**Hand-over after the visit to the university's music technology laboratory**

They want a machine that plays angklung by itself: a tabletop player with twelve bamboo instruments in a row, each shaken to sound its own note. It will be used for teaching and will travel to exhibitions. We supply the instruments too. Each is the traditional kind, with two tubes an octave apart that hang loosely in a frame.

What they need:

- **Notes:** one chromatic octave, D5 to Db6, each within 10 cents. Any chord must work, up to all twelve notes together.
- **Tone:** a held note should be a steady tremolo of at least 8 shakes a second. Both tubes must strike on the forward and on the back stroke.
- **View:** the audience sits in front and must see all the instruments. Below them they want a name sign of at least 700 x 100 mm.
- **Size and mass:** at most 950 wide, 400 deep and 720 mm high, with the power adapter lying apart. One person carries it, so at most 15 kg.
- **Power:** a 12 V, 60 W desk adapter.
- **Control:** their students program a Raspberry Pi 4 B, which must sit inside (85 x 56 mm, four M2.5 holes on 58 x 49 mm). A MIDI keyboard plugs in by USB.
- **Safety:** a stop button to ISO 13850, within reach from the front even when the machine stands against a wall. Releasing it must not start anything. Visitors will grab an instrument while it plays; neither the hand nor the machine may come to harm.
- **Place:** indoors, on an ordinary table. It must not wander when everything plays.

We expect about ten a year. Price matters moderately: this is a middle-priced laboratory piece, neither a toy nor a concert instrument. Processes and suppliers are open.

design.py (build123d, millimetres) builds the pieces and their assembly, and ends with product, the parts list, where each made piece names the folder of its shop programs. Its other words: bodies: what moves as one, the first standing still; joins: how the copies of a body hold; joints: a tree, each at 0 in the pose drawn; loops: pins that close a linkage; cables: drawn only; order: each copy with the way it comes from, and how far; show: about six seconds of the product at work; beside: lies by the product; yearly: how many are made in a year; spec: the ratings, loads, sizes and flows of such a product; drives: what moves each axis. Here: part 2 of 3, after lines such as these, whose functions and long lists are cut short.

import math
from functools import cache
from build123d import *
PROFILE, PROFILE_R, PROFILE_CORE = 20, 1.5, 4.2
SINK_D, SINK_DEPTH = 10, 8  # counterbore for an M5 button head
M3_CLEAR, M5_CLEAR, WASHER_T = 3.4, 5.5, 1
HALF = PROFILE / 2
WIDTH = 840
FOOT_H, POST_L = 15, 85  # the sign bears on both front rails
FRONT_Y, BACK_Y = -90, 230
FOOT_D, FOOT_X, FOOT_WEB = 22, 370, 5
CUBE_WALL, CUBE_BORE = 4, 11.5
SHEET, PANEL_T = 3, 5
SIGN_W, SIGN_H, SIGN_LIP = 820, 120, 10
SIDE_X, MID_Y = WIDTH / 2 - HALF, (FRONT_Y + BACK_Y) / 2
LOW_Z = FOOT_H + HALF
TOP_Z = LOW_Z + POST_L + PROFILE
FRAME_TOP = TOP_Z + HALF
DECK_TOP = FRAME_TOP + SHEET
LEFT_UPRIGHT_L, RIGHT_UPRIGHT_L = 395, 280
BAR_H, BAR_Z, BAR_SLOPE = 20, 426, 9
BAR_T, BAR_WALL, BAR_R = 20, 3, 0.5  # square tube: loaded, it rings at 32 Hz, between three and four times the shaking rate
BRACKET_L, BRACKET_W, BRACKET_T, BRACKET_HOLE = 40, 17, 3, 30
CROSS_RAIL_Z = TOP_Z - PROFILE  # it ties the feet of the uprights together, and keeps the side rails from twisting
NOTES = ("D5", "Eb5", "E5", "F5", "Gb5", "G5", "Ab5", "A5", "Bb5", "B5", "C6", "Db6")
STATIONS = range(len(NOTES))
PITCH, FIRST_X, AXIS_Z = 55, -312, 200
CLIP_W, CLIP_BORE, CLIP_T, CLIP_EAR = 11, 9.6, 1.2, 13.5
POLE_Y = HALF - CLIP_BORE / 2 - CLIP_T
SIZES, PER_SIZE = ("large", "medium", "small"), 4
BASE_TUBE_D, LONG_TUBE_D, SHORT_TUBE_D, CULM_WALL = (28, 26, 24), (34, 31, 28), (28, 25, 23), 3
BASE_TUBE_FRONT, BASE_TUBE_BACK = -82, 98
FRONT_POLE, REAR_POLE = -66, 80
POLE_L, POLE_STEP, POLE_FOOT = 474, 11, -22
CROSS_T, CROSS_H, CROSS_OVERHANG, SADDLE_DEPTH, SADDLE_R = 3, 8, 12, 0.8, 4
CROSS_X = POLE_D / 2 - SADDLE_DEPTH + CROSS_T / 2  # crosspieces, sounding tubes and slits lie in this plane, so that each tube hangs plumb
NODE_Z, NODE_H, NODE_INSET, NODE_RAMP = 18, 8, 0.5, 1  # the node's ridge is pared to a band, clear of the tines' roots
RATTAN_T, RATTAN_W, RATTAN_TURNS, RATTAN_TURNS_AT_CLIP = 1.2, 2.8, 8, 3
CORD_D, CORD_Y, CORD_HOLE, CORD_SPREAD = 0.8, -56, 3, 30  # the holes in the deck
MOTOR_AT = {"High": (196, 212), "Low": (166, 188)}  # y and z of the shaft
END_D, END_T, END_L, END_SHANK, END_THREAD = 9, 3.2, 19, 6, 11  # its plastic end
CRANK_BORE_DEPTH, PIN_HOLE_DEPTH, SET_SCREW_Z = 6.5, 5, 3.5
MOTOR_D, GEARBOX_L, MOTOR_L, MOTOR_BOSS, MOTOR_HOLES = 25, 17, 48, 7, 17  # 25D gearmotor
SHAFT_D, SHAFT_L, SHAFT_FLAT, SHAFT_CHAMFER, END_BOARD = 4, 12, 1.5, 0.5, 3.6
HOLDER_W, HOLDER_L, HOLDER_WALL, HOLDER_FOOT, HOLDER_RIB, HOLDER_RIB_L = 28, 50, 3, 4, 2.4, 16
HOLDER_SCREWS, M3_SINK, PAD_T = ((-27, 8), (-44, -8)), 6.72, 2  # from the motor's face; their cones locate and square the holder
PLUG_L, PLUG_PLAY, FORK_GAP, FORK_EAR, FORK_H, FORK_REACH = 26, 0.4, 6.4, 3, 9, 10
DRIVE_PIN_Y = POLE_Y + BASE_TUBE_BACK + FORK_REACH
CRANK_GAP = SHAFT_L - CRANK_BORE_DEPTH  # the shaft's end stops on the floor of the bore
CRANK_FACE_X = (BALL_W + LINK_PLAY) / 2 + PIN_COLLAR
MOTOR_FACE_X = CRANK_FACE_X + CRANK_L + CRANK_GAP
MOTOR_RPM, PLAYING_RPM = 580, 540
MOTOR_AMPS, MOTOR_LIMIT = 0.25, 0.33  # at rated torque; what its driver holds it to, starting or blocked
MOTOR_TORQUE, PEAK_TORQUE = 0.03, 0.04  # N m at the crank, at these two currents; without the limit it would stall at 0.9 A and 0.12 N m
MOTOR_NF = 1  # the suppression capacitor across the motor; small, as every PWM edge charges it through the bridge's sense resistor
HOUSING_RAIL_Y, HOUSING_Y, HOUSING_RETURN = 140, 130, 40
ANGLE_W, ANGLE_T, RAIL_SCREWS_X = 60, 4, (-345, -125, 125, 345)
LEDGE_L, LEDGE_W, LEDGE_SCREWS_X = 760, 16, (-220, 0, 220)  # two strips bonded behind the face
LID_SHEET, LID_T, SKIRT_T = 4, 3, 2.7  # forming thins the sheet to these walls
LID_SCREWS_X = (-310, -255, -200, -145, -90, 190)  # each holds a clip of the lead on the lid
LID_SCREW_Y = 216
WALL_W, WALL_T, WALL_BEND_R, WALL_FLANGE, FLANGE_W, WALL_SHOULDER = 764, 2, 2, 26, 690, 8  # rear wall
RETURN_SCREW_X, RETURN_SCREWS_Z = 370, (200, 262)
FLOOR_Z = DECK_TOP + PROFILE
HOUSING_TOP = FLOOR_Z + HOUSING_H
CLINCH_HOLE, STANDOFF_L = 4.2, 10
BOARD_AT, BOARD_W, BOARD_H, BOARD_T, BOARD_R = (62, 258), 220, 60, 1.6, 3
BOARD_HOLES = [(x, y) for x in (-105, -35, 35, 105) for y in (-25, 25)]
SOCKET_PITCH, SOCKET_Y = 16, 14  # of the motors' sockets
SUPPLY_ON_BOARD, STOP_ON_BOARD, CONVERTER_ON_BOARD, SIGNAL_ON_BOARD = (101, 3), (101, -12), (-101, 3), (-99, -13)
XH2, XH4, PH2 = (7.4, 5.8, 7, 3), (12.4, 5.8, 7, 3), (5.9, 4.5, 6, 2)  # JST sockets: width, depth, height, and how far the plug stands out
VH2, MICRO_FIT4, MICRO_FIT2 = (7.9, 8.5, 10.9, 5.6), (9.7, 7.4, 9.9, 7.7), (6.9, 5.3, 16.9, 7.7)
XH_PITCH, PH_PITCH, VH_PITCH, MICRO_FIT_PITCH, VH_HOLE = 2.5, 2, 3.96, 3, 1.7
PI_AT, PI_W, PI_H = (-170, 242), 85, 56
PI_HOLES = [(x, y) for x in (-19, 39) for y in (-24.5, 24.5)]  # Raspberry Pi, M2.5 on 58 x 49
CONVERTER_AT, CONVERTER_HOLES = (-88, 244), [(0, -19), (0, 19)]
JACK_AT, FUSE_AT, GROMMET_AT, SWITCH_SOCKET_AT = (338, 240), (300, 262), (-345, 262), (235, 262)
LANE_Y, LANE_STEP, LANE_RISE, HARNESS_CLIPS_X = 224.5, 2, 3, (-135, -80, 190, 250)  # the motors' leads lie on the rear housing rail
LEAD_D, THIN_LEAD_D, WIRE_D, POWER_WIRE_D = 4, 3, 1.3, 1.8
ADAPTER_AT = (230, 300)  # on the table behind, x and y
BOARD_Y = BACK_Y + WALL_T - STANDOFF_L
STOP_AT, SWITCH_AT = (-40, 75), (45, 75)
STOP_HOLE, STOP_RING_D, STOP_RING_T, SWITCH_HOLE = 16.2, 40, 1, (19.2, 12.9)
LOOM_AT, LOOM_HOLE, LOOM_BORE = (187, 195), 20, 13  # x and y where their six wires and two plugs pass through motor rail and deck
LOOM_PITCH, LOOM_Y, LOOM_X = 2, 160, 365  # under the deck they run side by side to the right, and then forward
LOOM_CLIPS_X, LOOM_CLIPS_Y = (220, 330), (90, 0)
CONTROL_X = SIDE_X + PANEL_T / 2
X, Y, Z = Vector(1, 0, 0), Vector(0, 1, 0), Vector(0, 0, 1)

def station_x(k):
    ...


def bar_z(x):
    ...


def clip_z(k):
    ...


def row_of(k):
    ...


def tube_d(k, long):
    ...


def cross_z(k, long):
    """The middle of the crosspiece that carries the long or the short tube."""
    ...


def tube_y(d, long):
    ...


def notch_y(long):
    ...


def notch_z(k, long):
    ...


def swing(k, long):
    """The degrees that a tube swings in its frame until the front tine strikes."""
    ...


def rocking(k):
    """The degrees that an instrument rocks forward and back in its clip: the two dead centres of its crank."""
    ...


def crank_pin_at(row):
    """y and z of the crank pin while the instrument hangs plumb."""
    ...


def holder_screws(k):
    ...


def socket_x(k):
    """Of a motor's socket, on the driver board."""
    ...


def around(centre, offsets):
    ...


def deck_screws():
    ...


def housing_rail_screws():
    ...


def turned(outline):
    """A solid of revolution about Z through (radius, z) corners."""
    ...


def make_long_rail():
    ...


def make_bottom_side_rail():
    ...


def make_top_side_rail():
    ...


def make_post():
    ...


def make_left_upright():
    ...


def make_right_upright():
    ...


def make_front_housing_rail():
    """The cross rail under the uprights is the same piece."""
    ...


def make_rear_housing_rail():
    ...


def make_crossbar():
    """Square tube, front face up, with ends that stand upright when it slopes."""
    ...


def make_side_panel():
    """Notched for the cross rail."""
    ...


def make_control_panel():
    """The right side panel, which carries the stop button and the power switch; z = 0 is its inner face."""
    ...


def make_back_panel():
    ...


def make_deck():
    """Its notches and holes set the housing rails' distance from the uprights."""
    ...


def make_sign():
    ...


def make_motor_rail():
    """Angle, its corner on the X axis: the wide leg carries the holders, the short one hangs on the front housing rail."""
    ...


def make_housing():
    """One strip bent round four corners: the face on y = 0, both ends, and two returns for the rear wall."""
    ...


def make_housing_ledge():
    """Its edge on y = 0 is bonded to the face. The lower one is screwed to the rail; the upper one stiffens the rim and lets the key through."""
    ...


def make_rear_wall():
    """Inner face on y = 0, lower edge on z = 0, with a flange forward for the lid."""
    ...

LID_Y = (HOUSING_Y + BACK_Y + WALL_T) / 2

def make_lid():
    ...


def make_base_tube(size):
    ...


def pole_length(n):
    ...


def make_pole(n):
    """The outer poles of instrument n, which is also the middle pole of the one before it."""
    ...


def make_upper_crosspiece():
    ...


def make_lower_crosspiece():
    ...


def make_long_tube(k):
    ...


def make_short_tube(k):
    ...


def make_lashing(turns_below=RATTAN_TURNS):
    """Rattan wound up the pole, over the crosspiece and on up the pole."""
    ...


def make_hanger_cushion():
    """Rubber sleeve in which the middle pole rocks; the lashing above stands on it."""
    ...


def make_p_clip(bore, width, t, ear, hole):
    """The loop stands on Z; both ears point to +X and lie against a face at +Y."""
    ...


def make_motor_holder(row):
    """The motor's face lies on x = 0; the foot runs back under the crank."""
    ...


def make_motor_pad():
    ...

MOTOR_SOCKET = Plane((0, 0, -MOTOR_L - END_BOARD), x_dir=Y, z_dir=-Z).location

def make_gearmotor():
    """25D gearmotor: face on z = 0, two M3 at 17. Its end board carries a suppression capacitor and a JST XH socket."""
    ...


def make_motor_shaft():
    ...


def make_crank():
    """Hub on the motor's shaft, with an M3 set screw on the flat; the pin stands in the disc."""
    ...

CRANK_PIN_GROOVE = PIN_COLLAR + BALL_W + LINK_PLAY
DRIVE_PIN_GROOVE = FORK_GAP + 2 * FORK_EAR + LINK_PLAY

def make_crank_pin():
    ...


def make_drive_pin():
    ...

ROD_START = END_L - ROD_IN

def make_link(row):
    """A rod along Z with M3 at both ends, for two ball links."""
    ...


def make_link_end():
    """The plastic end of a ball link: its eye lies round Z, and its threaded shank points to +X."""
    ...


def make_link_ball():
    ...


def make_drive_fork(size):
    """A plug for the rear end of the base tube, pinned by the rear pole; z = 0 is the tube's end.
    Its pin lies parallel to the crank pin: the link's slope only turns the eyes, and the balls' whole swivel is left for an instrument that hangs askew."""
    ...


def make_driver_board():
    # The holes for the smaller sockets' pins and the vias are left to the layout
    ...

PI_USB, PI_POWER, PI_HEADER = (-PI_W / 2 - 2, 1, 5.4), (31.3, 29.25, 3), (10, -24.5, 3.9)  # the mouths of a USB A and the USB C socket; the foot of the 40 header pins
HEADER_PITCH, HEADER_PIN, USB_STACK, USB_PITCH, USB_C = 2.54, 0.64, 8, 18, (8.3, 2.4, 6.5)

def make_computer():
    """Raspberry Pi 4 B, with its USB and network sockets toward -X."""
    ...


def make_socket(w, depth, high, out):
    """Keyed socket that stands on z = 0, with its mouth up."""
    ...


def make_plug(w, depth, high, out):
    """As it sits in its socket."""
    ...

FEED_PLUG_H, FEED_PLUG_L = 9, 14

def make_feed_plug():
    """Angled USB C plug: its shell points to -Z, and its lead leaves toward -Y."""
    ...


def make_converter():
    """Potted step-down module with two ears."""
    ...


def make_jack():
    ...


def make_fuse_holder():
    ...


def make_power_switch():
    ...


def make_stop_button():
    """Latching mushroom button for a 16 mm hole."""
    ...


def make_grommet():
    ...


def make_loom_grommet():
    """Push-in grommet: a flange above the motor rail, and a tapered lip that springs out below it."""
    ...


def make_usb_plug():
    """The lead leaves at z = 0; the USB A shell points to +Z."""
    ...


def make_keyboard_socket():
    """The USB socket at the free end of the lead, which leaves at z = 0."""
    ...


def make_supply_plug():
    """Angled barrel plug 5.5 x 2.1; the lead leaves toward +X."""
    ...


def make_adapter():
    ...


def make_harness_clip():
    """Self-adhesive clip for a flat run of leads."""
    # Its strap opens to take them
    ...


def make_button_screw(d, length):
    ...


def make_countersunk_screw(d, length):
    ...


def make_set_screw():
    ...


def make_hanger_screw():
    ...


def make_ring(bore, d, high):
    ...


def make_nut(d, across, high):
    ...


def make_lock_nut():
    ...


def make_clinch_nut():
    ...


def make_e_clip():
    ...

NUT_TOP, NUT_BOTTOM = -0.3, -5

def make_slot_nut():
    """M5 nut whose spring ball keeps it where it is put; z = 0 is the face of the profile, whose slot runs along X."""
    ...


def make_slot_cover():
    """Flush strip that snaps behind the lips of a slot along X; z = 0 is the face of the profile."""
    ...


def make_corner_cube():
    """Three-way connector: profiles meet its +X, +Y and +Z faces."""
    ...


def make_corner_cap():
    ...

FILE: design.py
def make_corner_bracket():
    """Cast bracket with two cheeks; its legs lie along +Y and +Z."""
    with BuildPart() as bracket:
        with BuildSketch(Plane.YZ):
            Polygon((0, 0), (BRACKET_L, 0), (BRACKET_L, BRACKET_T), (BRACKET_T, BRACKET_L), (0, BRACKET_L), align=None)
        extrude(amount=BRACKET_W / 2, both=True)
        with Locations((0, BRACKET_T, BRACKET_T)):
            Box(BRACKET_W - 4, BRACKET_L, BRACKET_L, align=(Align.CENTER, Align.MIN, Align.MIN), mode=Mode.SUBTRACT)
        with Locations(Plane((0, BRACKET_HOLE, 0), z_dir=-Z), Plane((0, 0, BRACKET_HOLE), z_dir=-Y)):
            Hole(M5_CLEAR / 2, BRACKET_T)
    return bracket.part


def make_foot():
    return turned([(M5_CLEAR / 2, 0), (M5_CLEAR / 2, -FOOT_WEB), (5.5, -FOOT_WEB), (5.5, -FOOT_H), (FOOT_D / 2 - 2, -FOOT_H), (FOOT_D / 2, 0)])


# Places


def at(x, y, z, up=Z, along=None):
    """A place whose own Z points along up, and whose own X along along."""
    return Plane((x, y, z), x_dir=along or (Y if abs(Vector(up).X) > 0.9 else X), z_dir=up).location


def instrument(k, y=0, z=0):
    return Pos(station_x(k), POLE_Y + y, AXIS_Z + z)


def tube_at(k, long):
    return instrument(k, tube_y(tube_d(k, long), long), NODE_Z) * Pos(CROSS_X, 0)


def pole_places(n):
    """Pole n stands at both ends of instrument n, and in the middle of instrument n - 1."""
    outer = [instrument(n, y, POLE_FOOT) for y in (FRONT_POLE, REAR_POLE) if n in STATIONS]
    return outer + [instrument(k, 0, -BASE_TUBE_D[k // PER_SIZE] / 2) for k in (n - 1,) if k in STATIONS]


def crosspiece_at(k, long):
    return instrument(k, 0, cross_z(k, long)) * at(CROSS_X - CROSS_T / 2, 0, 0, -X, Y)


LASHED = [(FRONT_POLE, False), (0, False), (FRONT_POLE, True), (REAR_POLE, True)]
TUBES = [(k, long) for k in STATIONS for long in (False, True)]


def of_size(size):
    return [k for k in STATIONS if k // PER_SIZE == size]


def in_row(row):
    return [k for k in STATIONS if row_of(k) == row]


def hanger_screw_at(k, above):
    return at(station_x(k) + CLIP_EAR, HALF - 2 * CLIP_T - above, clip_z(k), -Y)


def holder_at(k, z):
    return Pos(station_x(k) + MOTOR_FACE_X, MOTOR_AT[row_of(k)][0], z)


def motor_at(k):
    return at(station_x(k) + MOTOR_FACE_X, *MOTOR_AT[row_of(k)], -X, Y)


def shaft_at(k):
    (y, z), (pin_y, pin_z) = MOTOR_AT[row_of(k)], crank_pin_at(row_of(k))
    return at(station_x(k) + MOTOR_FACE_X, y, z, -X, Vector(0, pin_y - y, pin_z - z))


def crank_pin_place(k):
    return at(station_x(k) + CRANK_FACE_X, *crank_pin_at(row_of(k)), -X, -Z)


def drive_pin_place(k):
    return at(station_x(k) + FORK_GAP / 2 + FORK_EAR, DRIVE_PIN_Y, AXIS_Z, -X, -Z)


def link_way(k):
    y, z = crank_pin_at(row_of(k))
    return Vector(0, y - DRIVE_PIN_Y, z - AXIS_Z).normalized()


def link_at(k):
    return at(station_x(k), DRIVE_PIN_Y, AXIS_Z, link_way(k)) * Pos(0, 0, ROD_START)


def link_ends(k):
    """At the fork and at the crank, both on edge."""
    way = link_way(k)
    return at(station_x(k), DRIVE_PIN_Y, AXIS_Z, X, way), at(station_x(k), *crank_pin_at(row_of(k)), X, -way)


def link_nuts(k):
    """A jam nut against the shank of each end."""
    return [end * at(END_L, 0, 0, X, Y) for end in link_ends(k)]


def inside(place, y=BACK_Y):
    """On the rear wall, facing into the housing."""
    return at(place[0], y, place[1], -Y)


def outside(place, y=BACK_Y + WALL_T):
    return at(place[0], y, place[1], Y)


def control_at(place, out=0):
    """On the control panel, facing right."""
    return at(CONTROL_X + out, *place, X, Y)


def socket_at(x, y):
    return inside(BOARD_AT, BOARD_Y - BOARD_T) * Pos(x, y)


MOTOR_SOCKETS = [socket_at(socket_x(k), SOCKET_Y) for k in STATIONS]
SUPPLY_SOCKET, STOP_SOCKET, CONVERTER_SOCKET, SIGNAL_SOCKET = (socket_at(*place) for place in (SUPPLY_ON_BOARD, STOP_ON_BOARD, CONVERTER_ON_BOARD, SIGNAL_ON_BOARD))
SWITCH_SOCKET = at(SWITCH_SOCKET_AT[0], BACK_Y - MICRO_FIT2[1] / 2, SWITCH_SOCKET_AT[1], -X, -Z)
LOOM_CLIPS = [at(x, LOOM_Y, FRAME_TOP, -Z, X) for x in LOOM_CLIPS_X] + [at(LOOM_X, y, FRAME_TOP, -Z, Y) for y in LOOM_CLIPS_Y]
FEED_PLUG = Vector(PI_AT[0] + PI_POWER[0], BOARD_Y - PI_POWER[2], PI_AT[1] + PI_POWER[1])
RAILS = [(y, z) for z in (LOW_Z, TOP_Z) for y in (FRONT_Y + HALF, BACK_Y - HALF)]
CORNERS = [(Vector(s * SIDE_X, y, z), (X * -s, Y if y < MID_Y else -Y, Z if z < TOP_Z else -Z)) for y, z in RAILS for s in (-1, 1)]
FEET = [(s * FOOT_X, y) for y in (FRONT_Y + HALF, BACK_Y - HALF) for s in (-1, 1)]
RETURN_SCREWS = [(s * RETURN_SCREW_X, z) for s in (-1, 1) for z in RETURN_SCREWS_Z]
LEAD_CLIP_T, LEAD_CLIP_EAR = 1, 7
LEAD_Y, LEAD_Z = LID_SCREW_Y - LEAD_CLIP_EAR, HOUSING_TOP + LID_T + LEAD_CLIP_T + LEAD_D / 2
HANGING_SOCKET, HANGING_WAY = Vector(277, 119, 269), Vector(-math.sin(math.radians(14)), 0, -math.cos(math.radians(14)))
USB_PLUG = Vector(PI_AT[0] + PI_USB[0] - 28, BOARD_Y - PI_USB[2] - USB_STACK, PI_AT[1] + PI_USB[1])
SERIAL_PLUG = USB_PLUG + Z * USB_PITCH

# Screws that go into slot nuts: the place on the profile's face, with X along the slot, and the thickness under the head
SLOT_FIXINGS = {
    "Foot screw": [(at(x, y, FOOT_H, -Z), FOOT_WEB) for x, y in FEET],
    "Bracket screw": [(p, BRACKET_T) for s in (-1, 1) for p in (at(s * SIDE_X, HALF + BRACKET_HOLE, FRAME_TOP, Z, Y), at(s * SIDE_X, HALF, FRAME_TOP + BRACKET_HOLE, Y, Z))],
    "Deck screw": [(at(x, y, FRAME_TOP), SHEET) for x, y in deck_screws()],
    "Housing rail screw": [(at(x, y, FRAME_TOP, Z, Y if abs(x) == SIDE_X else X), SHEET + PROFILE - SINK_DEPTH) for x, y in housing_rail_screws()],
    "Motor rail screw": [(at(x, HOUSING_RAIL_Y + HALF, DECK_TOP + HALF, Y), ANGLE_T + WASHER_T) for x in RAIL_SCREWS_X],
    "Wall screw": [(at(x, BACK_Y, DECK_TOP + HALF, Y), WALL_T + WASHER_T) for x in RAIL_SCREWS_X],
    "Crossbar screw": [(at(s * SIDE_X, HALF, bar_z(s * SIDE_X), Y, Z), BAR_T + WASHER_T) for s in (-1, 1)],
    "Ledge screw": [(at(x, HOUSING_RAIL_Y, FLOOR_Z), PANEL_T) for x in LEDGE_SCREWS_X],
}


def slot_screws(name, below=0):
    return [place * Pos(0, 0, under - below) for place, under in SLOT_FIXINGS[name]]


def cube_at(centre, ways):
    a, b, c = ways
    return at(*centre, c, a if a.cross(b).dot(c) > 0 else b)


def copies(piece, places):
    return [place * piece for place in places]


if __name__ == "__main__":
    assembly = Compound(children=[
        *copies(make_long_rail(), [Pos(0, y, z) for y, z in RAILS]),  # Long rail
        *copies(make_bottom_side_rail(), [at(s * SIDE_X, MID_Y, LOW_Z, Z, Y) for s in (-1, 1)]),  # Bottom side rail
        *copies(make_top_side_rail(), [at(s * SIDE_X, MID_Y, TOP_Z, -Z, Y) for s in (-1, 1)]),  # Top side rail
        *copies(make_post(), [at(c.X, c.Y, (LOW_Z + TOP_Z) / 2, Y, Z) for c, _ in CORNERS[:4]]),  # Post
        *copies(make_corner_cube(), [cube_at(c, ways) for c, ways in CORNERS]),  # Corner cube
        *copies(make_countersunk_screw(5, 16), [at(*(c + way * (HALF - CUBE_WALL)), -way) for c, ways in CORNERS for way in ways]),  # Corner screw
        *copies(make_corner_cap(), [at(*(c - way * HALF), -way) for c, ways in CORNERS for way in ways[:2]]),  # Corner cap
        at(-SIDE_X - PANEL_T / 2, MID_Y, LOW_Z + HALF, X, Y) * make_side_panel(),  # Side panel-1
        at(SIDE_X - PANEL_T / 2, MID_Y, LOW_Z + HALF, X, Y) * make_control_panel(),  # Control panel-1
        at(0, BACK_Y - HALF + PANEL_T / 2, LOW_Z + HALF, -Y) * make_back_panel(),  # Back panel-1
        at(0, FRONT_Y, FRAME_TOP + SIGN_LIP - SIGN_H / 2, -Y) * make_sign(),  # Sign-1
        Pos(0, 0, FRAME_TOP) * make_deck(),  # Deck-1
        *copies(make_foot(), [Pos(x, y, FOOT_H) for x, y in FEET]),  # Foot
        *copies(make_slot_nut(), [place for group in SLOT_FIXINGS.values() for place, _ in group]),  # Slot nut
        *copies(make_button_screw(5, 10), slot_screws("Foot screw")),  # Foot screw
        *copies(make_button_screw(5, 8), slot_screws("Bracket screw")),  # Bracket screw
        *copies(make_button_screw(5, 8), slot_screws("Deck screw")),  # Deck screw
        *copies(make_button_screw(5, 20), slot_screws("Housing rail screw")),  # Housing rail screw
        *copies(make_button_screw(5, 10), slot_screws("Motor rail screw")),  # Motor rail screw
        *copies(make_button_screw(5, 8), slot_screws("Wall screw")),  # Wall screw
        *copies(make_button_screw(5, 30), slot_screws("Crossbar screw")),  # Crossbar screw
        *copies(make_button_screw(5, 10), slot_screws("Ledge screw")),  # Ledge screw
        *copies(make_ring(5.3, 10, WASHER_T), [p for name in ("Motor rail screw", "Wall screw", "Crossbar screw") for p in slot_screws(name, WASHER_T)]),  # Frame washer
        at(-SIDE_X, 0, FRAME_TOP + LEFT_UPRIGHT_L / 2, Y, Z) * make_left_upright(),  # Left upright-1
        at(SIDE_X, 0, FRAME_TOP + RIGHT_UPRIGHT_L / 2, Y, Z) * make_right_upright(),  # Right upright-1
        at(0, 0, CROSS_RAIL_Z, -Z) * make_front_housing_rail(),  # Cross rail-1
        *copies(make_button_screw(5, 45), [at(s * SIDE_X, 0, CROSS_RAIL_Z - HALF + SINK_DEPTH, -Z) for s in (-1, 1)]),  # Upright screw
        *copies(make_corner_bracket(), [Pos(s * SIDE_X, HALF, FRAME_TOP) for s in (-1, 1)]),  # Corner bracket
        Pos(0, HALF, BAR_Z) * Rot(0, BAR_SLOPE, 0) * Rot(90, 0, 0) * make_crossbar(),  # Crossbar-1
        Pos(0, HOUSING_RAIL_Y, DECK_TOP + HALF) * make_front_housing_rail(),  # Front housing rail-1
        Pos(0, BACK_Y - HALF, DECK_TOP + HALF) * make_rear_housing_rail(),  # Rear housing rail-1
        *copies(make_slot_cover(), [at(0, FRONT_Y, LOW_Z, -Y), at(0, HOUSING_RAIL_Y - HALF, DECK_TOP + HALF, -Y)]),  # Slot cover
        Pos(0, HOUSING_RAIL_Y + HALF, FLOOR_Z) * make_motor_rail(),  # Motor rail-1
        Pos(0, HOUSING_Y, FLOOR_Z) * make_housing(),  # Housing-1
        *copies(make_housing_ledge(), [Pos(0, HOUSING_Y + SHEET, z) for z in (FLOOR_Z, HOUSING_TOP - PANEL_T)]),  # Housing ledge
        Pos(0, BACK_Y, DECK_TOP) * make_rear_wall(),  # Rear wall-1
        *copies(make_button_screw(3, 10), [outside(p) for p in RETURN_SCREWS]),  # Housing screw
        *copies(make_lock_nut(), [inside(p, BACK_Y - SHEET) for p in RETURN_SCREWS]),  # Housing nut
        Pos(0, LID_Y, HOUSING_TOP) * make_lid(),  # Lid-1
        *copies(make_p_clip(LEAD_D, 7, LEAD_CLIP_T, LEAD_CLIP_EAR, M3_CLEAR), [at(x, LEAD_Y, LEAD_Z, -X, Y) for x in LID_SCREWS_X]),  # Lead clip
        *copies(make_button_screw(3, 10), [Pos(x, LID_SCREW_Y, HOUSING_TOP + LID_T + 2 * LEAD_CLIP_T) for x in LID_SCREWS_X]),  # Lid screw
        *copies(make_clinch_nut(), [at(x, LID_SCREW_Y, HOUSING_TOP - WALL_T, -Z) for x in LID_SCREWS_X]),  # Clinch nut
        *copies(make_ring(3, CLINCH_HOLE, STANDOFF_L), [inside(p, BACK_Y + WALL_T) for p in around(BOARD_AT, BOARD_HOLES) + around(CONVERTER_AT, CONVERTER_HOLES)]),  # Board standoff
        inside(BOARD_AT, BOARD_Y) * make_driver_board(),  # Driver board-1
        *copies(make_button_screw(3, 6), [inside(p, BOARD_Y - BOARD_T) for p in around(BOARD_AT, BOARD_HOLES)]),  # Board screw
        *copies(make_socket(*XH2), MOTOR_SOCKETS),  # Lead socket
        *copies(make_plug(*XH2), [*MOTOR_SOCKETS, *[motor_at(k) * MOTOR_SOCKET for k in STATIONS]]),  # Lead plug
        SUPPLY_SOCKET * make_socket(*VH2),  # Power socket-1
        SUPPLY_SOCKET * make_plug(*VH2),  # Power plug-1
        STOP_SOCKET * make_socket(*MICRO_FIT4),  # Stop socket-1
        STOP_SOCKET * make_plug(*MICRO_FIT4),  # Stop plug-1
        CONVERTER_SOCKET * make_socket(*PH2),  # Converter socket-1
        CONVERTER_SOCKET * make_plug(*PH2),  # Converter plug-1
        SIGNAL_SOCKET * make_socket(*XH4),  # Signal socket-1
        SIGNAL_SOCKET * make_plug(*XH4),  # Signal plug-1
        at(*SERIAL_PLUG, X, Z) * make_usb_plug(),  # Serial plug-1
        Pos(FEED_PLUG) * make_feed_plug(),  # Feed plug-1
        *copies(make_ring(2.5, CLINCH_HOLE, STANDOFF_L), [inside(p, BACK_Y + WALL_T) for p in around(PI_AT, PI_HOLES)]),  # Computer standoff
        inside(PI_AT, BOARD_Y) * make_computer(),  # Computer-1
        *copies(make_button_screw(2.5, 6), [inside(p, BOARD_Y - 1.4) for p in around(PI_AT, PI_HOLES)]),  # Computer screw
        inside(CONVERTER_AT, BOARD_Y) * make_converter(),  # Converter-1
        *copies(make_button_screw(3, 8), [inside(p, BOARD_Y - 3) for p in around(CONVERTER_AT, CONVERTER_HOLES)]),  # Converter screw
        outside(JACK_AT) * make_jack(),  # Supply jack-1
        inside(JACK_AT) * make_nut(8, 13, 4),  # Jack nut-1
        outside(FUSE_AT) * make_fuse_holder(),  # Fuse holder-1
        inside(FUSE_AT) * make_nut(12, 15, 3),  # Holder nut-1
        control_at(SWITCH_AT) * make_power_switch(),  # Power switch-1
        SWITCH_SOCKET * make_socket(*MICRO_FIT2),  # Switch socket-1
        SWITCH_SOCKET * make_plug(*MICRO_FIT2),  # Switch plug-1
        control_at(STOP_AT) * make_ring(STOP_HOLE, STOP_RING_D, STOP_RING_T),  # Stop ring-1
        control_at(STOP_AT, STOP_RING_T) * make_stop_button(),  # Stop button-1
        at(CONTROL_X - PANEL_T, *STOP_AT, -X) * make_nut(16, 19, 3),  # Button nut-1
        outside(GROMMET_AT) * make_grommet(),  # Grommet-1
        Pos(*LOOM_AT, FLOOR_Z) * make_loom_grommet(),  # Loom grommet-1
        *copies(make_harness_clip(), LOOM_CLIPS),  # Loom clip
        *copies(make_harness_clip(), [Pos(x, BACK_Y - HALF, FLOOR_Z) for x in HARNESS_CLIPS_X]),  # Harness clip
        at(*USB_PLUG, X, Z) * make_usb_plug(),  # USB plug-1
        at(*HANGING_SOCKET, HANGING_WAY, Y.cross(HANGING_WAY)) * make_keyboard_socket(),  # Keyboard socket-1
        at(JACK_AT[0], BACK_Y + WALL_T + 2, JACK_AT[1], Y, Vector(1, 0, -1)) * make_supply_plug(),  # Supply plug-1
        Pos(*ADAPTER_AT, 0) * make_adapter(),  # Adapter-1
        *copies(make_motor_pad(), [holder_at(k, FLOOR_Z) for k in STATIONS]),  # Motor pad
        *copies(make_motor_holder("High"), [holder_at(k, FLOOR_Z + PAD_T) for k in in_row("High")]),  # High motor holder
        *copies(make_motor_holder("Low"), [holder_at(k, FLOOR_Z + PAD_T) for k in in_row("Low")]),  # Low motor holder
        *copies(make_countersunk_screw(3, 10), [Pos(x, y, FLOOR_Z + PAD_T + HOLDER_FOOT) for k in STATIONS for x, y in holder_screws(k)]),  # Holder screw
        *copies(make_gearmotor(), [motor_at(k) for k in STATIONS]),  # Gearmotor
        *copies(make_motor_shaft(), [shaft_at(k) for k in STATIONS]),  # Motor shaft
        *copies(make_button_screw(3, 8), [motor_at(k) * Pos(s * MOTOR_HOLES / 2, 0, HOLDER_WALL) for k in STATIONS for s in (-1, 1)]),  # Motor screw

        *copies(make_crank(), [shaft_at(k) * Pos(0, 0, CRANK_GAP) for k in STATIONS]),  # Crank
        *copies(make_set_screw(), [shaft_at(k) * at(0, SHAFT_FLAT + 5, CRANK_GAP + SET_SCREW_Z, Y) for k in STATIONS]),  # Set screw
        *copies(make_crank_pin(), [crank_pin_place(k) for k in STATIONS]),  # Crank pin
        *copies(make_e_clip(), [crank_pin_place(k) * Pos(0, 0, CRANK_PIN_GROOVE + 0.025) for k in STATIONS]),  # Crank clip
        *copies(make_link("High"), [link_at(k) for k in in_row("High")]),  # Long link
        *copies(make_link("Low"), [link_at(k) for k in in_row("Low")]),  # Short link
        *copies(make_link_end(), [place for k in STATIONS for place in link_ends(k)]),  # Link end
        *copies(make_link_ball(), [place for k in STATIONS for place in link_ends(k)]),  # Link ball
        *copies(make_nut(3, 5.5, 2.4), [place for k in STATIONS for place in link_nuts(k)]),  # Link nut
        *copies(make_drive_pin(), [drive_pin_place(k) for k in STATIONS]),  # Drive pin
        *copies(make_e_clip(), [drive_pin_place(k) * Pos(0, 0, DRIVE_PIN_GROOVE + 0.025) for k in STATIONS]),  # Fork clip
        *copies(make_drive_fork(0), [instrument(k, BASE_TUBE_BACK) * Rot(-90, 0, 0) for k in of_size(0)]),  # Drive fork large
        *copies(make_drive_fork(1), [instrument(k, BASE_TUBE_BACK) * Rot(-90, 0, 0) for k in of_size(1)]),  # Drive fork medium
        *copies(make_drive_fork(2), [instrument(k, BASE_TUBE_BACK) * Rot(-90, 0, 0) for k in of_size(2)]),  # Drive fork small
        *copies(make_base_tube(0), [instrument(k) for k in of_size(0)]),  # Base tube large
        *copies(make_base_tube(1), [instrument(k) for k in of_size(1)]),  # Base tube medium
        *copies(make_base_tube(2), [instrument(k) for k in of_size(2)]),  # Base tube small
        *copies(make_pole(0), pole_places(0)),  # Pole 474
        *copies(make_pole(1), pole_places(1)),  # Pole 463
        *copies(make_pole(2), pole_places(2)),  # Pole 452
        *copies(make_pole(3), pole_places(3)),  # Pole 441
        *copies(make_pole(4), pole_places(4)),  # Pole 430
        *copies(make_pole(5), pole_places(5)),  # Pole 419
        *copies(make_pole(6), pole_places(6)),  # Pole 408
        *copies(make_pole(7), pole_places(7)),  # Pole 397
        *copies(make_pole(8), pole_places(8)),  # Pole 386
        *copies(make_pole(9), pole_places(9)),  # Pole 375
        *copies(make_pole(10), pole_places(10)),  # Pole 364
        *copies(make_pole(11), pole_places(11)),  # Pole 353
        *copies(make_pole(12), pole_places(12)),  # Pole 342
        *copies(make_upper_crosspiece(), [crosspiece_at(k, True) for k in STATIONS]),  # Upper crosspiece
        *copies(make_lower_crosspiece(), [crosspiece_at(k, False) for k in STATIONS]),  # Lower crosspiece
        *copies(make_lashing(), [instrument(k, y, cross_z(k, long)) for k in STATIONS for y, long in LASHED]),  # Lashing
        *copies(make_lashing(RATTAN_TURNS_AT_CLIP), [instrument(k, 0, cross_z(k, True)) for k in STATIONS]),  # Hanger lashing
        tube_at(0, True) * make_long_tube(0),  # Long tube D5-1
        tube_at(1, True) * make_long_tube(1),  # Long tube Eb5-1
        tube_at(2, True) * make_long_tube(2),  # Long tube E5-1
        tube_at(3, True) * make_long_tube(3),  # Long tube F5-1
        tube_at(4, True) * make_long_tube(4),  # Long tube Gb5-1
        tube_at(5, True) * make_long_tube(5),  # Long tube G5-1
        tube_at(6, True) * make_long_tube(6),  # Long tube Ab5-1
        tube_at(7, True) * make_long_tube(7),  # Long tube A5-1
        tube_at(8, True) * make_long_tube(8),  # Long tube Bb5-1
        tube_at(9, True) * make_long_tube(9),  # Long tube B5-1
        tube_at(10, True) * make_long_tube(10),  # Long tube C6-1
        tube_at(11, True) * make_long_tube(11),  # Long tube Db6-1
        tube_at(0, False) * make_short_tube(0),  # Short tube D6-1
        tube_at(1, False) * make_short_tube(1),  # Short tube Eb6-1
        tube_at(2, False) * make_short_tube(2),  # Short tube E6-1
        tube_at(3, False) * make_short_tube(3),  # Short tube F6-1
        tube_at(4, False) * make_short_tube(4),  # Short tube Gb6-1
        tube_at(5, False) * make_short_tube(5),  # Short tube G6-1
        tube_at(6, False) * make_short_tube(6),  # Short tube Ab6-1
        tube_at(7, False) * make_short_tube(7),  # Short tube A6-1
        tube_at(8, False) * make_short_tube(8),  # Short tube Bb6-1
        tube_at(9, False) * make_short_tube(9),  # Short tube B6-1
        tube_at(10, False) * make_short_tube(10),  # Short tube C7-1
        tube_at(11, False) * make_short_tube(11),  # Short tube Db7-1
        *copies(make_hanger_cushion(), [Pos(station_x(k), POLE_Y, clip_z(k)) for k in STATIONS]),  # Hanger cushion
        *copies(make_p_clip(CLIP_BORE, CLIP_W, CLIP_T, CLIP_EAR, 4.3), [Pos(station_x(k), POLE_Y, clip_z(k)) for k in STATIONS]),  # Hanger clip
        *copies(make_ring(4.3, 9, 0.8), [hanger_screw_at(k, 0) for k in STATIONS]),  # Hanger washer
        *copies(make_hanger_screw(), [hanger_screw_at(k, 0.8) for k in STATIONS]),  # Hanger screw
    ])


# Names of pieces and copies

POLES = range(len(NOTES) + 1)


def names(piece, first, count=1):
    return [f"{piece}-{n}" for n in range(first, first + count)]


def each(piece, per_station=1):
    return names(piece, 1, per_station * len(NOTES))


def tube_piece(k, long):
    return f"Long tube {NOTES[k]}" if long else f"Short tube {NOTES[k][:-1]}{int(NOTES[k][-1]) + 1}"


def pole_copies(k):
    """Front, middle and rear."""
    outer = f"Pole {pole_length(k)}"
    return f"{outer}-1", f"Pole {pole_length(k + 1)}-{len(pole_places(k + 1))}", f"{outer}-2"


def sized(piece, k):
    return f"{piece} {SIZES[k // PER_SIZE]}-{k % PER_SIZE + 1}"


def holder_copy(k):
    return f"{row_of(k)} motor holder-{k // 2 + 1}"


def link_copy(k):
    return f"{'Long' if row_of(k) == 'High' else 'Short'} link-{k // 2 + 1}"


def slot_nuts(screw, *which):
    """The nuts of these screws, counted from 1."""
    before = sum(len(SLOT_FIXINGS[name]) for name in list(SLOT_FIXINGS)[: list(SLOT_FIXINGS).index(screw)])
    return [f"Slot nut-{before + n}" for n in which]


def made(material, finish, *pieces, **more):
    return {name: {"folder": name.lower().replace(" ", "_"), "material": material, "finish": finish, **more} for name in pieces}


def bought(what, *pieces, **more):
    return {name: {"bought": what, **more} for name in pieces}


def thread(male, d, pitch, start, end):
    return {"male": male, "d": d, "pitch": pitch, "from": list(start), "to": list(end)}


WHITE_COAT, WHITE, BLACK, CULM = "#f4f4f2 paint", "#e4e3df plastic", "black plastic", "#3d2b1e varnish"
GEARMOTOR = f"DC gear motor 25D x 48, 12 V {MOTOR_AMPS} A, 9.7:1, {MOTOR_RPM} rpm, with {MOTOR_NF} nF end board and socket"
BALL_LINK = "ball link M3, with a ball of 6 for a 3 mm pin"

pieces = {
    **made("aluminium 6063-T6", WHITE_COAT, "Long rail", "Bottom side rail", "Top side rail", "Post", "Left upright", "Right upright", "Front housing rail", "Rear housing rail", "Crossbar"),
    **made("aluminium 6063-T6", WHITE_COAT, "Cross rail", folder="front_housing_rail"),
    **made("aluminium 6063-T6", "aluminium", "Motor rail"),
    **made("aluminium 5052-H32", WHITE_COAT, "Rear wall"),
    **made("ABS", WHITE, "Side panel", "Control panel", "Back panel", "Sign", "Lid"),
    **made("ABS", "#cfcdcd plastic", "Housing", "Housing ledge"),
    **made("ABS", "#b4b3b3 plastic", "Deck"),
    **made("bamboo", "#4f3d2c varnish", *[f"Base tube {size}" for size in SIZES]),
    **made("bamboo", "#a6835a varnish", *[f"Pole {pole_length(n)}" for n in POLES], "Upper crosspiece", "Lower crosspiece"),
    **made("bamboo", CULM, *[tube_piece(k, long) for k, long in TUBES], inside="#9a754b varnish"),
    **made("rubber", "black rubber", "Hanger cushion", "Motor pad"),
    **made("PETG", BLACK, "High motor holder", "Low motor holder", *[f"Drive fork {size}" for size in SIZES]),
    **made("brass C360", "brass", "Crank"),
    **made("stainless steel 303", "stainless steel", "Crank pin", "Drive pin"),
    **made("stainless steel 304", "stainless steel", "Long link", "Short link"),
    **made("FR4", "green", "Driver board"),
    **bought("rattan binding cord 2.8 x 1.2", "Lashing", "Hanger lashing", material="rattan", finish="#b8966a wood", grams=1, flexible=True),
    **bought("nylon P-clip 9.6 mm", "Hanger clip", material="PA6", finish=BLACK, grams=1),
    **bought("nylon P-clip 4 mm", "Lead clip", material="PA6", finish=BLACK, grams=0.4),
    **bought("self-adhesive flat cable clip 14 mm", "Harness clip", "Loom clip", material="PA6", finish="white plastic", grams=0.8),
    **bought(GEARMOTOR, "Gearmotor", material="steel", finish="zinc steel", grams=80, threads=[thread(False, 3, 0.5, (s * MOTOR_HOLES / 2, 0, 0), (s * MOTOR_HOLES / 2, 0, -6)) for s in (-1, 1)]),
    **bought(GEARMOTOR, "Motor shaft", material="steel", finish="steel", grams=3),
    **bought(BALL_LINK, "Link end", material="acetal (POM)", finish=BLACK, grams=0.6, threads=[thread(False, 3, 0.5, (END_L, 0, 0), (END_L - END_THREAD, 0, 0))]),
    **bought(BALL_LINK, "Link ball", material="brass", finish="brass", grams=0.7),
    **bought("soft slot cover strip for a 6 mm slot, 800 long", "Slot cover", material="TPE", finish=WHITE_COAT, grams=12),
    **bought("three-way corner cube, 20 series", "Corner cube", material="aluminium", finish=WHITE_COAT, grams=11),
    **bought("cover cap 11.5 for a corner cube", "Corner cap", material="PP", finish=WHITE, grams=0.3),
    **bought("cast corner bracket 40 x 40 x 17", "Corner bracket", material="aluminium", finish="aluminium", grams=19),
    **bought("slot nut M5 with spring ball, 20 series", "Slot nut", material="steel", finish="zinc steel", grams=3.2, threads=[thread(False, 5, 0.8, (0, 0, NUT_TOP), (0, 0, NUT_BOTTOM))]),
    **bought("screw-on rubber foot 22 x 15 with steel washer", "Foot", material="rubber", finish="black rubber", grams=4),
    **bought("Raspberry Pi 4 B computer, 5 V 3 W", "Computer", material="FR4", finish="#1d7a3e plastic", grams=46),
    **bought("step-down converter module, 12 V to 5 V 3 A", "Converter", material="ABS", finish=BLACK, grams=32),
    **bought("desk power adapter 12 V 5 A, double-insulated, with fuse and overload cut-out", "Adapter", material="ABS", finish=BLACK, grams=240),
    **bought("angled barrel plug 5.5 x 2.1 of the adapter's lead", "Supply plug", material="PVC", finish=BLACK, grams=6),
    **bought("USB A plug of an extension lead", "USB plug", material="PVC", finish=BLACK, grams=7),
    **bought("USB A socket at the end of an extension lead", "Keyboard socket", material="PVC", finish=BLACK, grams=8),
    **bought("panel fuse holder with fuse 5 x 20, T 5 A", "Fuse holder", material="bakelite", finish=BLACK, grams=7, threads=[thread(True, 12, 1, (0, 0, 0), (0, 0, -10))]),
    **bought("panel nut M12 x 1", "Holder nut", material="PA6", finish=BLACK, grams=0.5, threads=[thread(False, 12, 1, (0, 0, 0), (0, 0, 3))]),
    **bought("latching emergency stop button 16 mm, two NC contacts 5 A", "Stop button", material="PC", finish="#c0281e plastic", grams=16, threads=[thread(True, 16, 1, (0, 0, 0), (0, 0, -12))]),
    **bought("panel nut M16 x 1", "Button nut", material="PA6", finish=BLACK, grams=0.6, threads=[thread(False, 16, 1, (0, 0, 0), (0, 0, 3))]),
    **bought("split rubber grommet 16 for a 4 mm lead", "Grommet", material="rubber", finish="black rubber", grams=1.5),
    **bought("open push-in rubber grommet 20, bore 13, for a 4 mm wall", "Loom grommet", material="rubber", finish="black rubber", grams=2),
    **bought("yellow backing ring 40 for a 16 mm stop button", "Stop ring", material="ABS", finish="#f2c200 plastic", grams=1.1),
    **bought("JST B2B-XH-A socket, 3 A", "Lead socket", material="PA6", finish="white plastic", grams=0.4),
    **bought("JST XHP-2 plug, 3 A", "Lead plug", material="PA6", finish="white plastic", grams=0.2),
    **bought("JST B2P-VH socket, 10 A", "Power socket", material="PA6", finish="white plastic", grams=0.8),
    **bought("JST VHR-2N plug, 10 A", "Power plug", material="PA6", finish="white plastic", grams=0.6),
    **bought("JST B4B-XH-A socket", "Signal socket", material="PA6", finish="white plastic", grams=0.6),
    **bought("JST XHP-4 plug", "Signal plug", material="PA6", finish="white plastic", grams=0.4),
    **bought("Molex Micro-Fit 43045-0412 socket, 4 poles, 8.5 A", "Stop socket", material="PA6", finish=BLACK, grams=0.9),
    **bought("Molex Micro-Fit 43025-0400 plug, 4 poles, 8.5 A", "Stop plug", material="PA6", finish=BLACK, grams=0.7),
    **bought("Molex Micro-Fit 43640-0201 in-line socket, 2 poles, 8.5 A", "Switch socket", material="PA6", finish=BLACK, grams=0.6),
    **bought("Molex Micro-Fit 43645-0200 plug, 2 poles, 8.5 A", "Switch plug", material="PA6", finish=BLACK, grams=0.5),
    **bought("JST B2B-PH-K socket, 2 A", "Converter socket", material="PA6", finish="white plastic", grams=0.2),
    **bought("JST PHR-2 plug, 2 A", "Converter plug", material="PA6", finish="white plastic", grams=0.1),
    **bought("USB A plug of a USB to 3.3 V serial lead", "Serial plug", material="PVC", finish=BLACK, grams=7),
    **bought("angled USB C plug of the converter's lead", "Feed plug", material="PVC", finish=BLACK, grams=3),
    **bought("JACK 5.5x2.1", "Supply jack"),
    **bought("ISO4035 M8x1", "Jack nut"),
    **bought("SWITCH rocker", "Power switch"),
    # The machine shakes, so every screw but the housing's four, which have lock nuts, has a nylon locking patch that its name leaves out
    **bought("ISO10642 M3x10", "Holder screw"),
    **bought("ISO10642 M5x16", "Corner screw"),
    **bought("ISO7380 M5x8", "Bracket screw", "Deck screw", "Wall screw"),
    **bought("ISO7380 M5x10", "Foot screw", "Motor rail screw", "Ledge screw"),
    **bought("ISO7380 M5x30", "Crossbar screw"),
    **bought("ISO7089 M5", "Frame washer"),
    **bought("ISO7380 M5x20", "Housing rail screw"),
    **bought("ISO7380 M5x45", "Upright screw"),
    **bought("ISO7380 M3x6", "Board screw"),
    **bought("ISO7380 M3x8", "Motor screw", "Converter screw"),
    **bought("ISO7380 M3x10", "Housing screw", "Lid screw"),
    **bought("ISO7380 M2.5x6", "Computer screw"),
    **bought("ISO7045 M4x10", "Hanger screw", finish="chrome"),
    **bought("ISO7089 M4", "Hanger washer", finish="chrome"),
    **bought("ISO4026 M3x5", "Set screw"),
    **bought("ISO10511 M3", "Housing nut"),
    **bought("ISO4032 M3", "Link nut"),
    **bought("DIN6799 2.3", "Crank clip", "Fork clip"),
    **bought("CLINCH M3", "Clinch nut"),
    **bought("STANDOFF M3x10", "Board standoff"),
    **bought("STANDOFF M2.5x10", "Computer standoff"),
}

# Each station is a crank and rocker, and its two tubes swing loosely in the instrument

bodies, joints, loops, drives, joins = {"frame": []}, [], [], [], []
for k in STATIONS:
    n, x, (front, middle, rear) = k + 1, station_x(k), pole_copies(k)
    lashings = [*names("Lashing", 4 * k + 1, 4), f"Hanger lashing-{n}"]
    upper, lower, base_tube, fork = f"Upper crosspiece-{n}", f"Lower crosspiece-{n}", sized("Base tube", k), sized("Drive fork", k)
    bodies[f"angklung {n}"] = [base_tube, fork, front, middle, rear, upper, lower, *lashings, f"Drive pin-{n}", f"Fork clip-{n}", f"Link ball-{2 * n - 1}"]
    bodies[f"crank {n}"] = [f"{piece}-{n}" for piece in ("Motor shaft", "Crank", "Set screw", "Crank pin", "Crank clip")] + [f"Link ball-{2 * n}"]
    bodies[f"link {n}"] = [link_copy(k), *names("Link end", 2 * k + 1, 2), *names("Link nut", 2 * k + 1, 2)]
    joins += [[piece, base_tube, "glue"] for piece in (front, middle, rear, fork)]
    for lashing, pole, crosspiece in zip(lashings, (front, middle, front, rear, middle), (lower, lower, upper, upper, upper)):
        joins += [[lashing, pole, "tie"], [lashing, crosspiece, "tie"]]
    joins += [[f"Crank pin-{n}", f"Crank-{n}", "press"], [f"Hanger clip-{n}", f"Hanger cushion-{n}", "clamp"], [f"Hanger cushion-{n}", middle, "clamp"]]
    joints += [
        {"name": f"crank {n}", "type": "hinge", "on": "frame", "moves": f"crank {n}", "at": [x + MOTOR_FACE_X, *MOTOR_AT[row_of(k)]], "axis": [1, 0, 0]},
        {"name": f"link {n}", "type": "hinge", "on": f"crank {n}", "moves": f"link {n}", "at": [x, *crank_pin_at(row_of(k))], "axis": [1, 0, 0]},
        {"name": f"rock {n}", "type": "hinge", "on": "frame", "moves": f"angklung {n}", "at": [x, POLE_Y, clip_z(k)], "axis": [1, 0, 0], "range": rocking(k), "flexes": f"Hanger cushion-{n}"},
    ]
    loops.append({"between": [f"link {n}", f"angklung {n}"], "type": "ball", "at": [x, DRIVE_PIN_Y, AXIS_Z], "axis": [1, 0, 0]})
    drives.append({"joint": f"crank {n}", "by": [f"Gearmotor-{n}", f"Motor shaft-{n}"], "rated": MOTOR_TORQUE, "peak": PEAK_TORQUE, "speed": MOTOR_RPM * 6, "brake": False})
    for long, body in ((True, f"long tube {n}"), (False, f"short tube {n}")):
        bodies[body] = [f"{tube_piece(k, long)}-1"]
        # The tines end this range at the two ends of their slit. The tube also has play sideways and upward on its crosspiece
        pivot = [x + CROSS_X, POLE_Y + notch_y(long), AXIS_Z + notch_z(k, long)]
        joints.append({"name": body, "type": "hinge", "on": f"angklung {n}", "moves": body, "at": pivot, "axis": [1, 0, 0], "range": [-swing(k, long), 0], "slack": True, "holds_by": "load"})

SOCKETS = [*each("Lead socket"), "Power socket-1", "Stop socket-1", "Converter socket-1", "Signal socket-1"]
PLUGS = [socket.replace("socket", "plug") for socket in SOCKETS]
MOTOR_PLUGS = names("Lead plug", len(NOTES) + 1, len(NOTES))
LID_FIXINGS, BOARD_FIXINGS = len(LID_SCREWS_X), len(BOARD_HOLES)
DECK_CLIPS = names("Loom clip", 1, len(LOOM_CLIPS))
CLINCH_NUTS, STANDOFFS = names("Clinch nut", 1, LID_FIXINGS), [*names("Board standoff", 1, BOARD_FIXINGS + len(CONVERTER_HOLES)), *names("Computer standoff", 1, 4)]
joins += [["Slot cover-1", "Long rail-1", "snap"], ["Slot cover-2", "Front housing rail-1", "snap"]]
joins += [[f"Corner cap-{i + 1}", f"Corner cube-{i // 2 + 1}", "press"] for i in range(16)]  # they grip by crush ribs
joins += [["Sign-1", copy, "glue"] for copy in ("Long rail-1", "Long rail-3", "Post-1", "Post-2")]  # double-sided tape, drawn without thickness
joins += [[panel, rail, "glue"] for panel, rail in (("Back panel-1", "Long rail-2"), ("Side panel-1", "Bottom side rail-1"), ("Control panel-1", "Bottom side rail-2"))]  # bedded in silicone against buzzing
joins += [[ledge, "Housing-1", "glue"] for ledge in names("Housing ledge", 1, 2)]  # solvent cement
joins += [[copy, "Rear wall-1", "press"] for copy in CLINCH_NUTS + STANDOFFS]  # clinched: the sheet flows into their undercuts
joins += [[copy, "Rear housing rail-1", "glue"] for copy in names("Harness clip", 1, 4)] + [[copy, "Deck-1", "glue"] for copy in DECK_CLIPS]
joins += [["Switch socket-1", "Rear wall-1", "glue"]]  # an adhesive pad, drawn without thickness
joins += [[socket, "Driver board-1", "solder"] for socket in SOCKETS]
joins += [[plug, socket, "press"] for plug, socket in zip([*PLUGS, *MOTOR_PLUGS, "Switch plug-1"], [*SOCKETS, *each("Gearmotor"), "Switch socket-1"])]  # they hold by their contacts and locking ramps
joins += [["Supply plug-1", "Supply jack-1", "press"], *[[f"{lead} plug-1", "Computer-1", "press"] for lead in ("USB", "Serial", "Feed")]]  # they hold by their contact springs
joins += [["Grommet-1", "Rear wall-1", "snap"], ["Loom grommet-1", "Motor rail-1", "snap"]]
joins += [["Power switch-1", "Control panel-1", "snap"]]  # its spring barbs aren't drawn

# Wiring


def cable(d, finish, corners, bend):
    """A cable on the frame that runs straight from corner to corner, and rounds each with that radius."""
    points = [Vector(*corner) for corner in corners]
    ways = [(b - a).normalized() for a, b in zip(points, points[1:])]
    through = [(points[0], ways[0])]
    for corner, a, b in zip(points[1:], ways, ways[1:]):
        cut = bend * math.tan(math.radians(a.get_angle(b) / 2))
        through += [(corner - a * cut, a), (corner + b * cut, b)]
    through.append((points[-1], ways[-1]))
    return {"d": d, "finish": finish, "through": [["frame", list(p), list(way)] for p, way in through]}


def curve(d, finish, points):
    """A loose cable through these points, each with its direction."""
    return {"d": d, "finish": finish, "through": [["frame", list(p), list(Vector(*way).normalized())] for p, way in points]}


def plug_mouth(socket, size, x=0, y=0):
    return (socket * Pos(x, y, size[2] + size[3])).position


def motor_wire(k, side):
    """From the plug on the motor down to the rear housing rail, along it, and up in a loose bow to the driver board."""
    start, end = (plug_mouth(socket, XH2, side * XH_PITCH / 2) for socket in (motor_at(k) * MOTOR_SOCKET, MOTOR_SOCKETS[k]))
    y, z = LANE_Y - min(k, len(NOTES) - 1 - k) * LANE_STEP, FLOOR_Z + LANE_RISE - side * 0.7
    turn, edge, bow = start.X + 6, BOARD_AT[1] - BOARD_H / 2, end.Y - 18
    corners = [start, (turn, start.Y, start.Z), (turn, y, z), (end.X, y, z), (end.X, BOARD_Y - 8, edge - 2), (end.X, bow, edge + 20), (end.X, bow, end.Z), end]
    return cable(WIRE_D, RED if side > 0 else BLACK_WIRE, corners, 4)


def cord(k):
    """An elastic loop over the base tube, knotted under the deck."""
    x, y, r = station_x(k), POLE_Y + CORD_Y, BASE_TUBE_D[k // PER_SIZE] / 2 + CORD_D / 2 + 0.1
    over = [[f"angklung {k + 1}", [x - r * math.cos(a), y, AXIS_Z + r * math.sin(a)], [math.sin(a), 0, math.cos(a)]] for a in (i * math.pi / 4 for i in range(5))]
    under = ["frame", [x, y, FRAME_TOP - 8], [-1, 0, 0]]
    holes = [["frame", [x + s * CORD_SPREAD / 2, y, z], [0, 0, -s]] for s, z in ((-1, FRAME_TOP), (-1, DECK_TOP), (1, DECK_TOP), (1, FRAME_TOP))]
    return {"d": CORD_D, "finish": "grey rubber", "through": [under, *holes[:2], *over, *holes[2:], under]}


def tag(place, offset, depth, rise=0):
    """The tip of a panel part's solder tag. Each joint is sleeved."""
    return (place * Pos(offset, rise, -depth)).position


def bridge(start, end, y, finish, d=POWER_WIRE_D):
    """A wire from a tag or plug to another, in front of the parts on the rear wall."""
    return cable(d, finish, [start, (start.X, y, start.Z), (end.X, y, end.Z), end], 7)


def loom_wire(offset, start, end, finish, d=POWER_WIRE_D):
    """One of the six wires to the controls: down the rear wall, forward under a motor, through the grommet, along under the deck and down to its tag."""
    x, wall, under_motor, z = LOOM_AT[0] + offset, SWITCH_SOCKET.position.Y, FLOOR_Z + 20, FRAME_TOP - LANE_RISE
    in_housing = [*start, (x, wall, start[-1].Z), (x, wall, under_motor), (x, LOOM_AT[1], under_motor)]
    in_base = [(x, LOOM_AT[1], z), (x, LOOM_Y + offset, z), (LOOM_X + offset, LOOM_Y + offset, z), (LOOM_X + offset, end.Y, z), (LOOM_X + offset, end.Y, end.Z), end]
    return cable(d, finish, in_housing + in_base, 6)


def stop_wire(side, row):
    """The upper contact of the stop button carries the motors' current, and the lower one tells the board that it is closed."""
    mouth = plug_mouth(STOP_SOCKET, MICRO_FIT4, -side * MICRO_FIT_PITCH / 2, row * MICRO_FIT_PITCH / 2)
    offset, y = (row - 1 + side / 2) * LOOM_PITCH, 191 - 2 * side
    start = [mouth, Vector(mouth.X, y, mouth.Z), Vector(LOOM_AT[0] + offset, y, mouth.Z)]
    return loom_wire(offset, start, tag(control_at(STOP_AT, STOP_RING_T), side * 3.5, 28, row * 3.5), *((RED, POWER_WIRE_D) if row > 0 else ("blue plastic", WIRE_D)))


def switch_wire(side):
    mouth = plug_mouth(SWITCH_SOCKET, MICRO_FIT2, side * MICRO_FIT_PITCH / 2)
    return loom_wire((2 + side / 2) * LOOM_PITCH, [mouth], tag(control_at(SWITCH_AT), side * 3.5, 17), RED)


def switch_socket_wire(side, end, y):
    """From the back of the power switch's socket to the fuse, or to the supply plug on the board."""
    start = (SWITCH_SOCKET * Pos(side * MICRO_FIT_PITCH / 2, 0)).position
    return cable(POWER_WIRE_D, RED, [start, start + X * 12, (start.X + 12, y, start.Z), (end.X, y, end.Z), end], 7)


def converter_wire(side):
    start, end = plug_mouth(CONVERTER_SOCKET, PH2, -side * PH_PITCH / 2), CONVERTER_END + X * 23 + Z * side * 2
    return cable(WIRE_D, RED if side > 0 else BLACK_WIRE, [start, start - Y * 12, (end.X + 10, start.Y - 12, end.Z), end + X * 10, end], 5)


RED, BLACK_WIRE = "red plastic", "black rubber"
CONVERTER_END = Vector(CONVERTER_AT[0], BOARD_Y - 7, CONVERTER_AT[1])
feed_start, feed_end = CONVERTER_END - X * 23, FEED_PLUG + Vector(0, -FEED_PLUG_L, FEED_PLUG_H / 2)
signal_end, SIGNAL_Y = plug_mouth(SIGNAL_SOCKET, XH4), 184
supply_lead = Vector(JACK_AT[0], BACK_Y + WALL_T + 11, JACK_AT[1]) + Vector(1, 0, -1).normalized() * 22
BEHIND_Y, LID_TOP = BACK_Y + 22, HOUSING_TOP + LID_T

# Rails and leads
#   12 V, 5 A: adapter - supply lead - jack - fuse T 5 A - in-line plug - power switch and back - J13 of the driver board; 0.75 mm2.
#   Motor rail, 12 V, 4 A: J13 - J14 - the stop button's first NC contact - a soft-start MOSFET - twelve DRV8870 bridges.
#     Each bridge holds its motor to 0.33 A in hardware. Twelve that start or stall together take 4 A, and 4.7 A with the computer;
#     a blocked motor loses 1.5 W, which it bears for good. A start reaches 420 rpm in 0.1 s, and the tune is sent that much ahead.
#   Motors 1 to 12: bridge outputs J1 to J12, a 0.35 mm2 pair each, plugged at both ends. PWM at 25 kHz; a short brake ends the note.
#   Stop: the button's second NC contact (J14), or a lost heartbeat, clears a latch that holds the MOSFET on. Releasing the button
#     starts nothing and closes on no load; only a new start command from the computer sets the latch again.
#   Control loom: two wires to the power switch and four to the stop button, under 0.7 m each. At full current they lose 0.3 V in all.
#   5 V, 3 A: J15 - converter - the computer's USB C socket; it stays on when the stop button is down.
#   3.3 V, 30 mA: AP63203 step-down on the driver board, for its microcontroller, the current limits, the watchdog and the latch.
#   Signal lead, from a USB socket of the computer to J16: ground, both serial lines, and the heartbeat.
#   There are no brakes, encoders or fans. USB lead: from the computer along the lid to a socket for a MIDI keyboard
cables = [
    *[motor_wire(k, side) for k in STATIONS for side in (-1, 1)],
    bridge(tag(outside(JACK_AT), -2.5, 13), tag(outside(FUSE_AT), 3.5, 29), 190, RED),
    switch_socket_wire(1, tag(outside(FUSE_AT), -3.5, 29), 190),
    *[switch_wire(side) for side in (-1, 1)],
    switch_socket_wire(-1, plug_mouth(SUPPLY_SOCKET, VH2, VH_PITCH / 2), 185),
    bridge(tag(outside(JACK_AT), 2.5, 13), plug_mouth(SUPPLY_SOCKET, VH2, -VH_PITCH / 2), 180, BLACK_WIRE),
    *[stop_wire(side, row) for side in (-1, 1) for row in (-1, 1)],
    *[converter_wire(side) for side in (-1, 1)],
    cable(THIN_LEAD_D, BLACK_WIRE, [feed_start, feed_start - X * 11, (feed_start.X - 11, 192, feed_start.Z), (feed_end.X, 192, feed_end.Z), feed_end], 9),
    cable(THIN_LEAD_D, "grey plastic", [SERIAL_PLUG, SERIAL_PLUG - X * 14, (SERIAL_PLUG.X - 14, SIGNAL_Y, SERIAL_PLUG.Z), (signal_end.X, SIGNAL_Y, signal_end.Z), signal_end], 11),
    curve(LEAD_D, BLACK_WIRE, [
        (USB_PLUG, -X), ((GROMMET_AT[0], BACK_Y - 2, GROMMET_AT[1]), Y), ((GROMMET_AT[0], BACK_Y + 5, GROMMET_AT[1]), Y), ((GROMMET_AT[0], BEHIND_Y + 3, LID_TOP - 14), Z),
        ((GROMMET_AT[0], BACK_Y + 3, LID_TOP + 4), -Y), ((GROMMET_AT[0] + 26, LEAD_Y, LEAD_Z), X), *[((x, LEAD_Y, LEAD_Z), X) for x in LID_SCREWS_X],
        ((LID_SCREWS_X[-1] + 12, LEAD_Y, LEAD_Z), X), ((226, 195, 318), (1, -1, 2)), ((255, 168, 331), (1, -1, 0)), ((283, 128, 310), (0, -1, -2)), (HANGING_SOCKET, HANGING_WAY)]),
    curve(LEAD_D, BLACK_WIRE, [
        (supply_lead, (1, 0, -1)), ((402, 245, 205), X), ((438, 245, 246), Z), ((410, 243, 283), (-4, 0, 3)), ((380, 226, LID_TOP + 7), (-3, -2, 1)),
        ((327, 190, 312), (-4, -1, 1)), ((284, 190, 317), (-2, 1, 0)), ((268, 240, LID_TOP + 5), (0, 2, -1)), ((285, 275, 230), (1, 0, -4)),
        ((345, ADAPTER_AT[1], 60), -Z), ((ADAPTER_AT[0] + 57.5, ADAPTER_AT[1], 15.5), -X)]),
    *[cord(k) for k in STATIONS],
]

# Order of assembly. Each lead goes in with its plugs, and the cords are tied after the drive pins, but they have no steps


def put(copies_, way=None, travel=30, **more):
    step = {"put": [copies_] if isinstance(copies_, str) else list(copies_), **more}
    return step if way is None else {**step, "from": list(way), "travel": travel}


def group(name, *steps):
    return {"group": name, "steps": list(steps)}


def corner_screws(way, *corners):
    """The screw of each of these corners that goes along X (0), Y (1) or Z (2)."""
    return [f"Corner screw-{3 * c + way + 1}" for c in corners]


def ring(name, level, sides, nuts):
    """Two long rails and two side rails, screwed to four cubes. nuts: what slides into a rail beforehand."""
    steps, first = [], 4 * level
    for end in (0, 1):
        rail, left, right = f"Long rail-{2 * level + end + 1}", first + 2 * end, first + 2 * end + 1
        steps.append(group(f"{name} {('front', 'rear')[end]}", put(rail), put(nuts[rail], X, WIDTH), put(f"Corner cube-{left + 1}", -X), put(f"Corner cube-{right + 1}", X),
                           put(corner_screws(0, left), -X), put(corner_screws(0, right), X)))
    return [*steps, group(name, put(f"@{name} front"), put(sides, Y), put(corner_screws(1, first, first + 1), -Y), put(f"@{name} rear", Y), put(corner_screws(1, first + 2, first + 3), Y))]
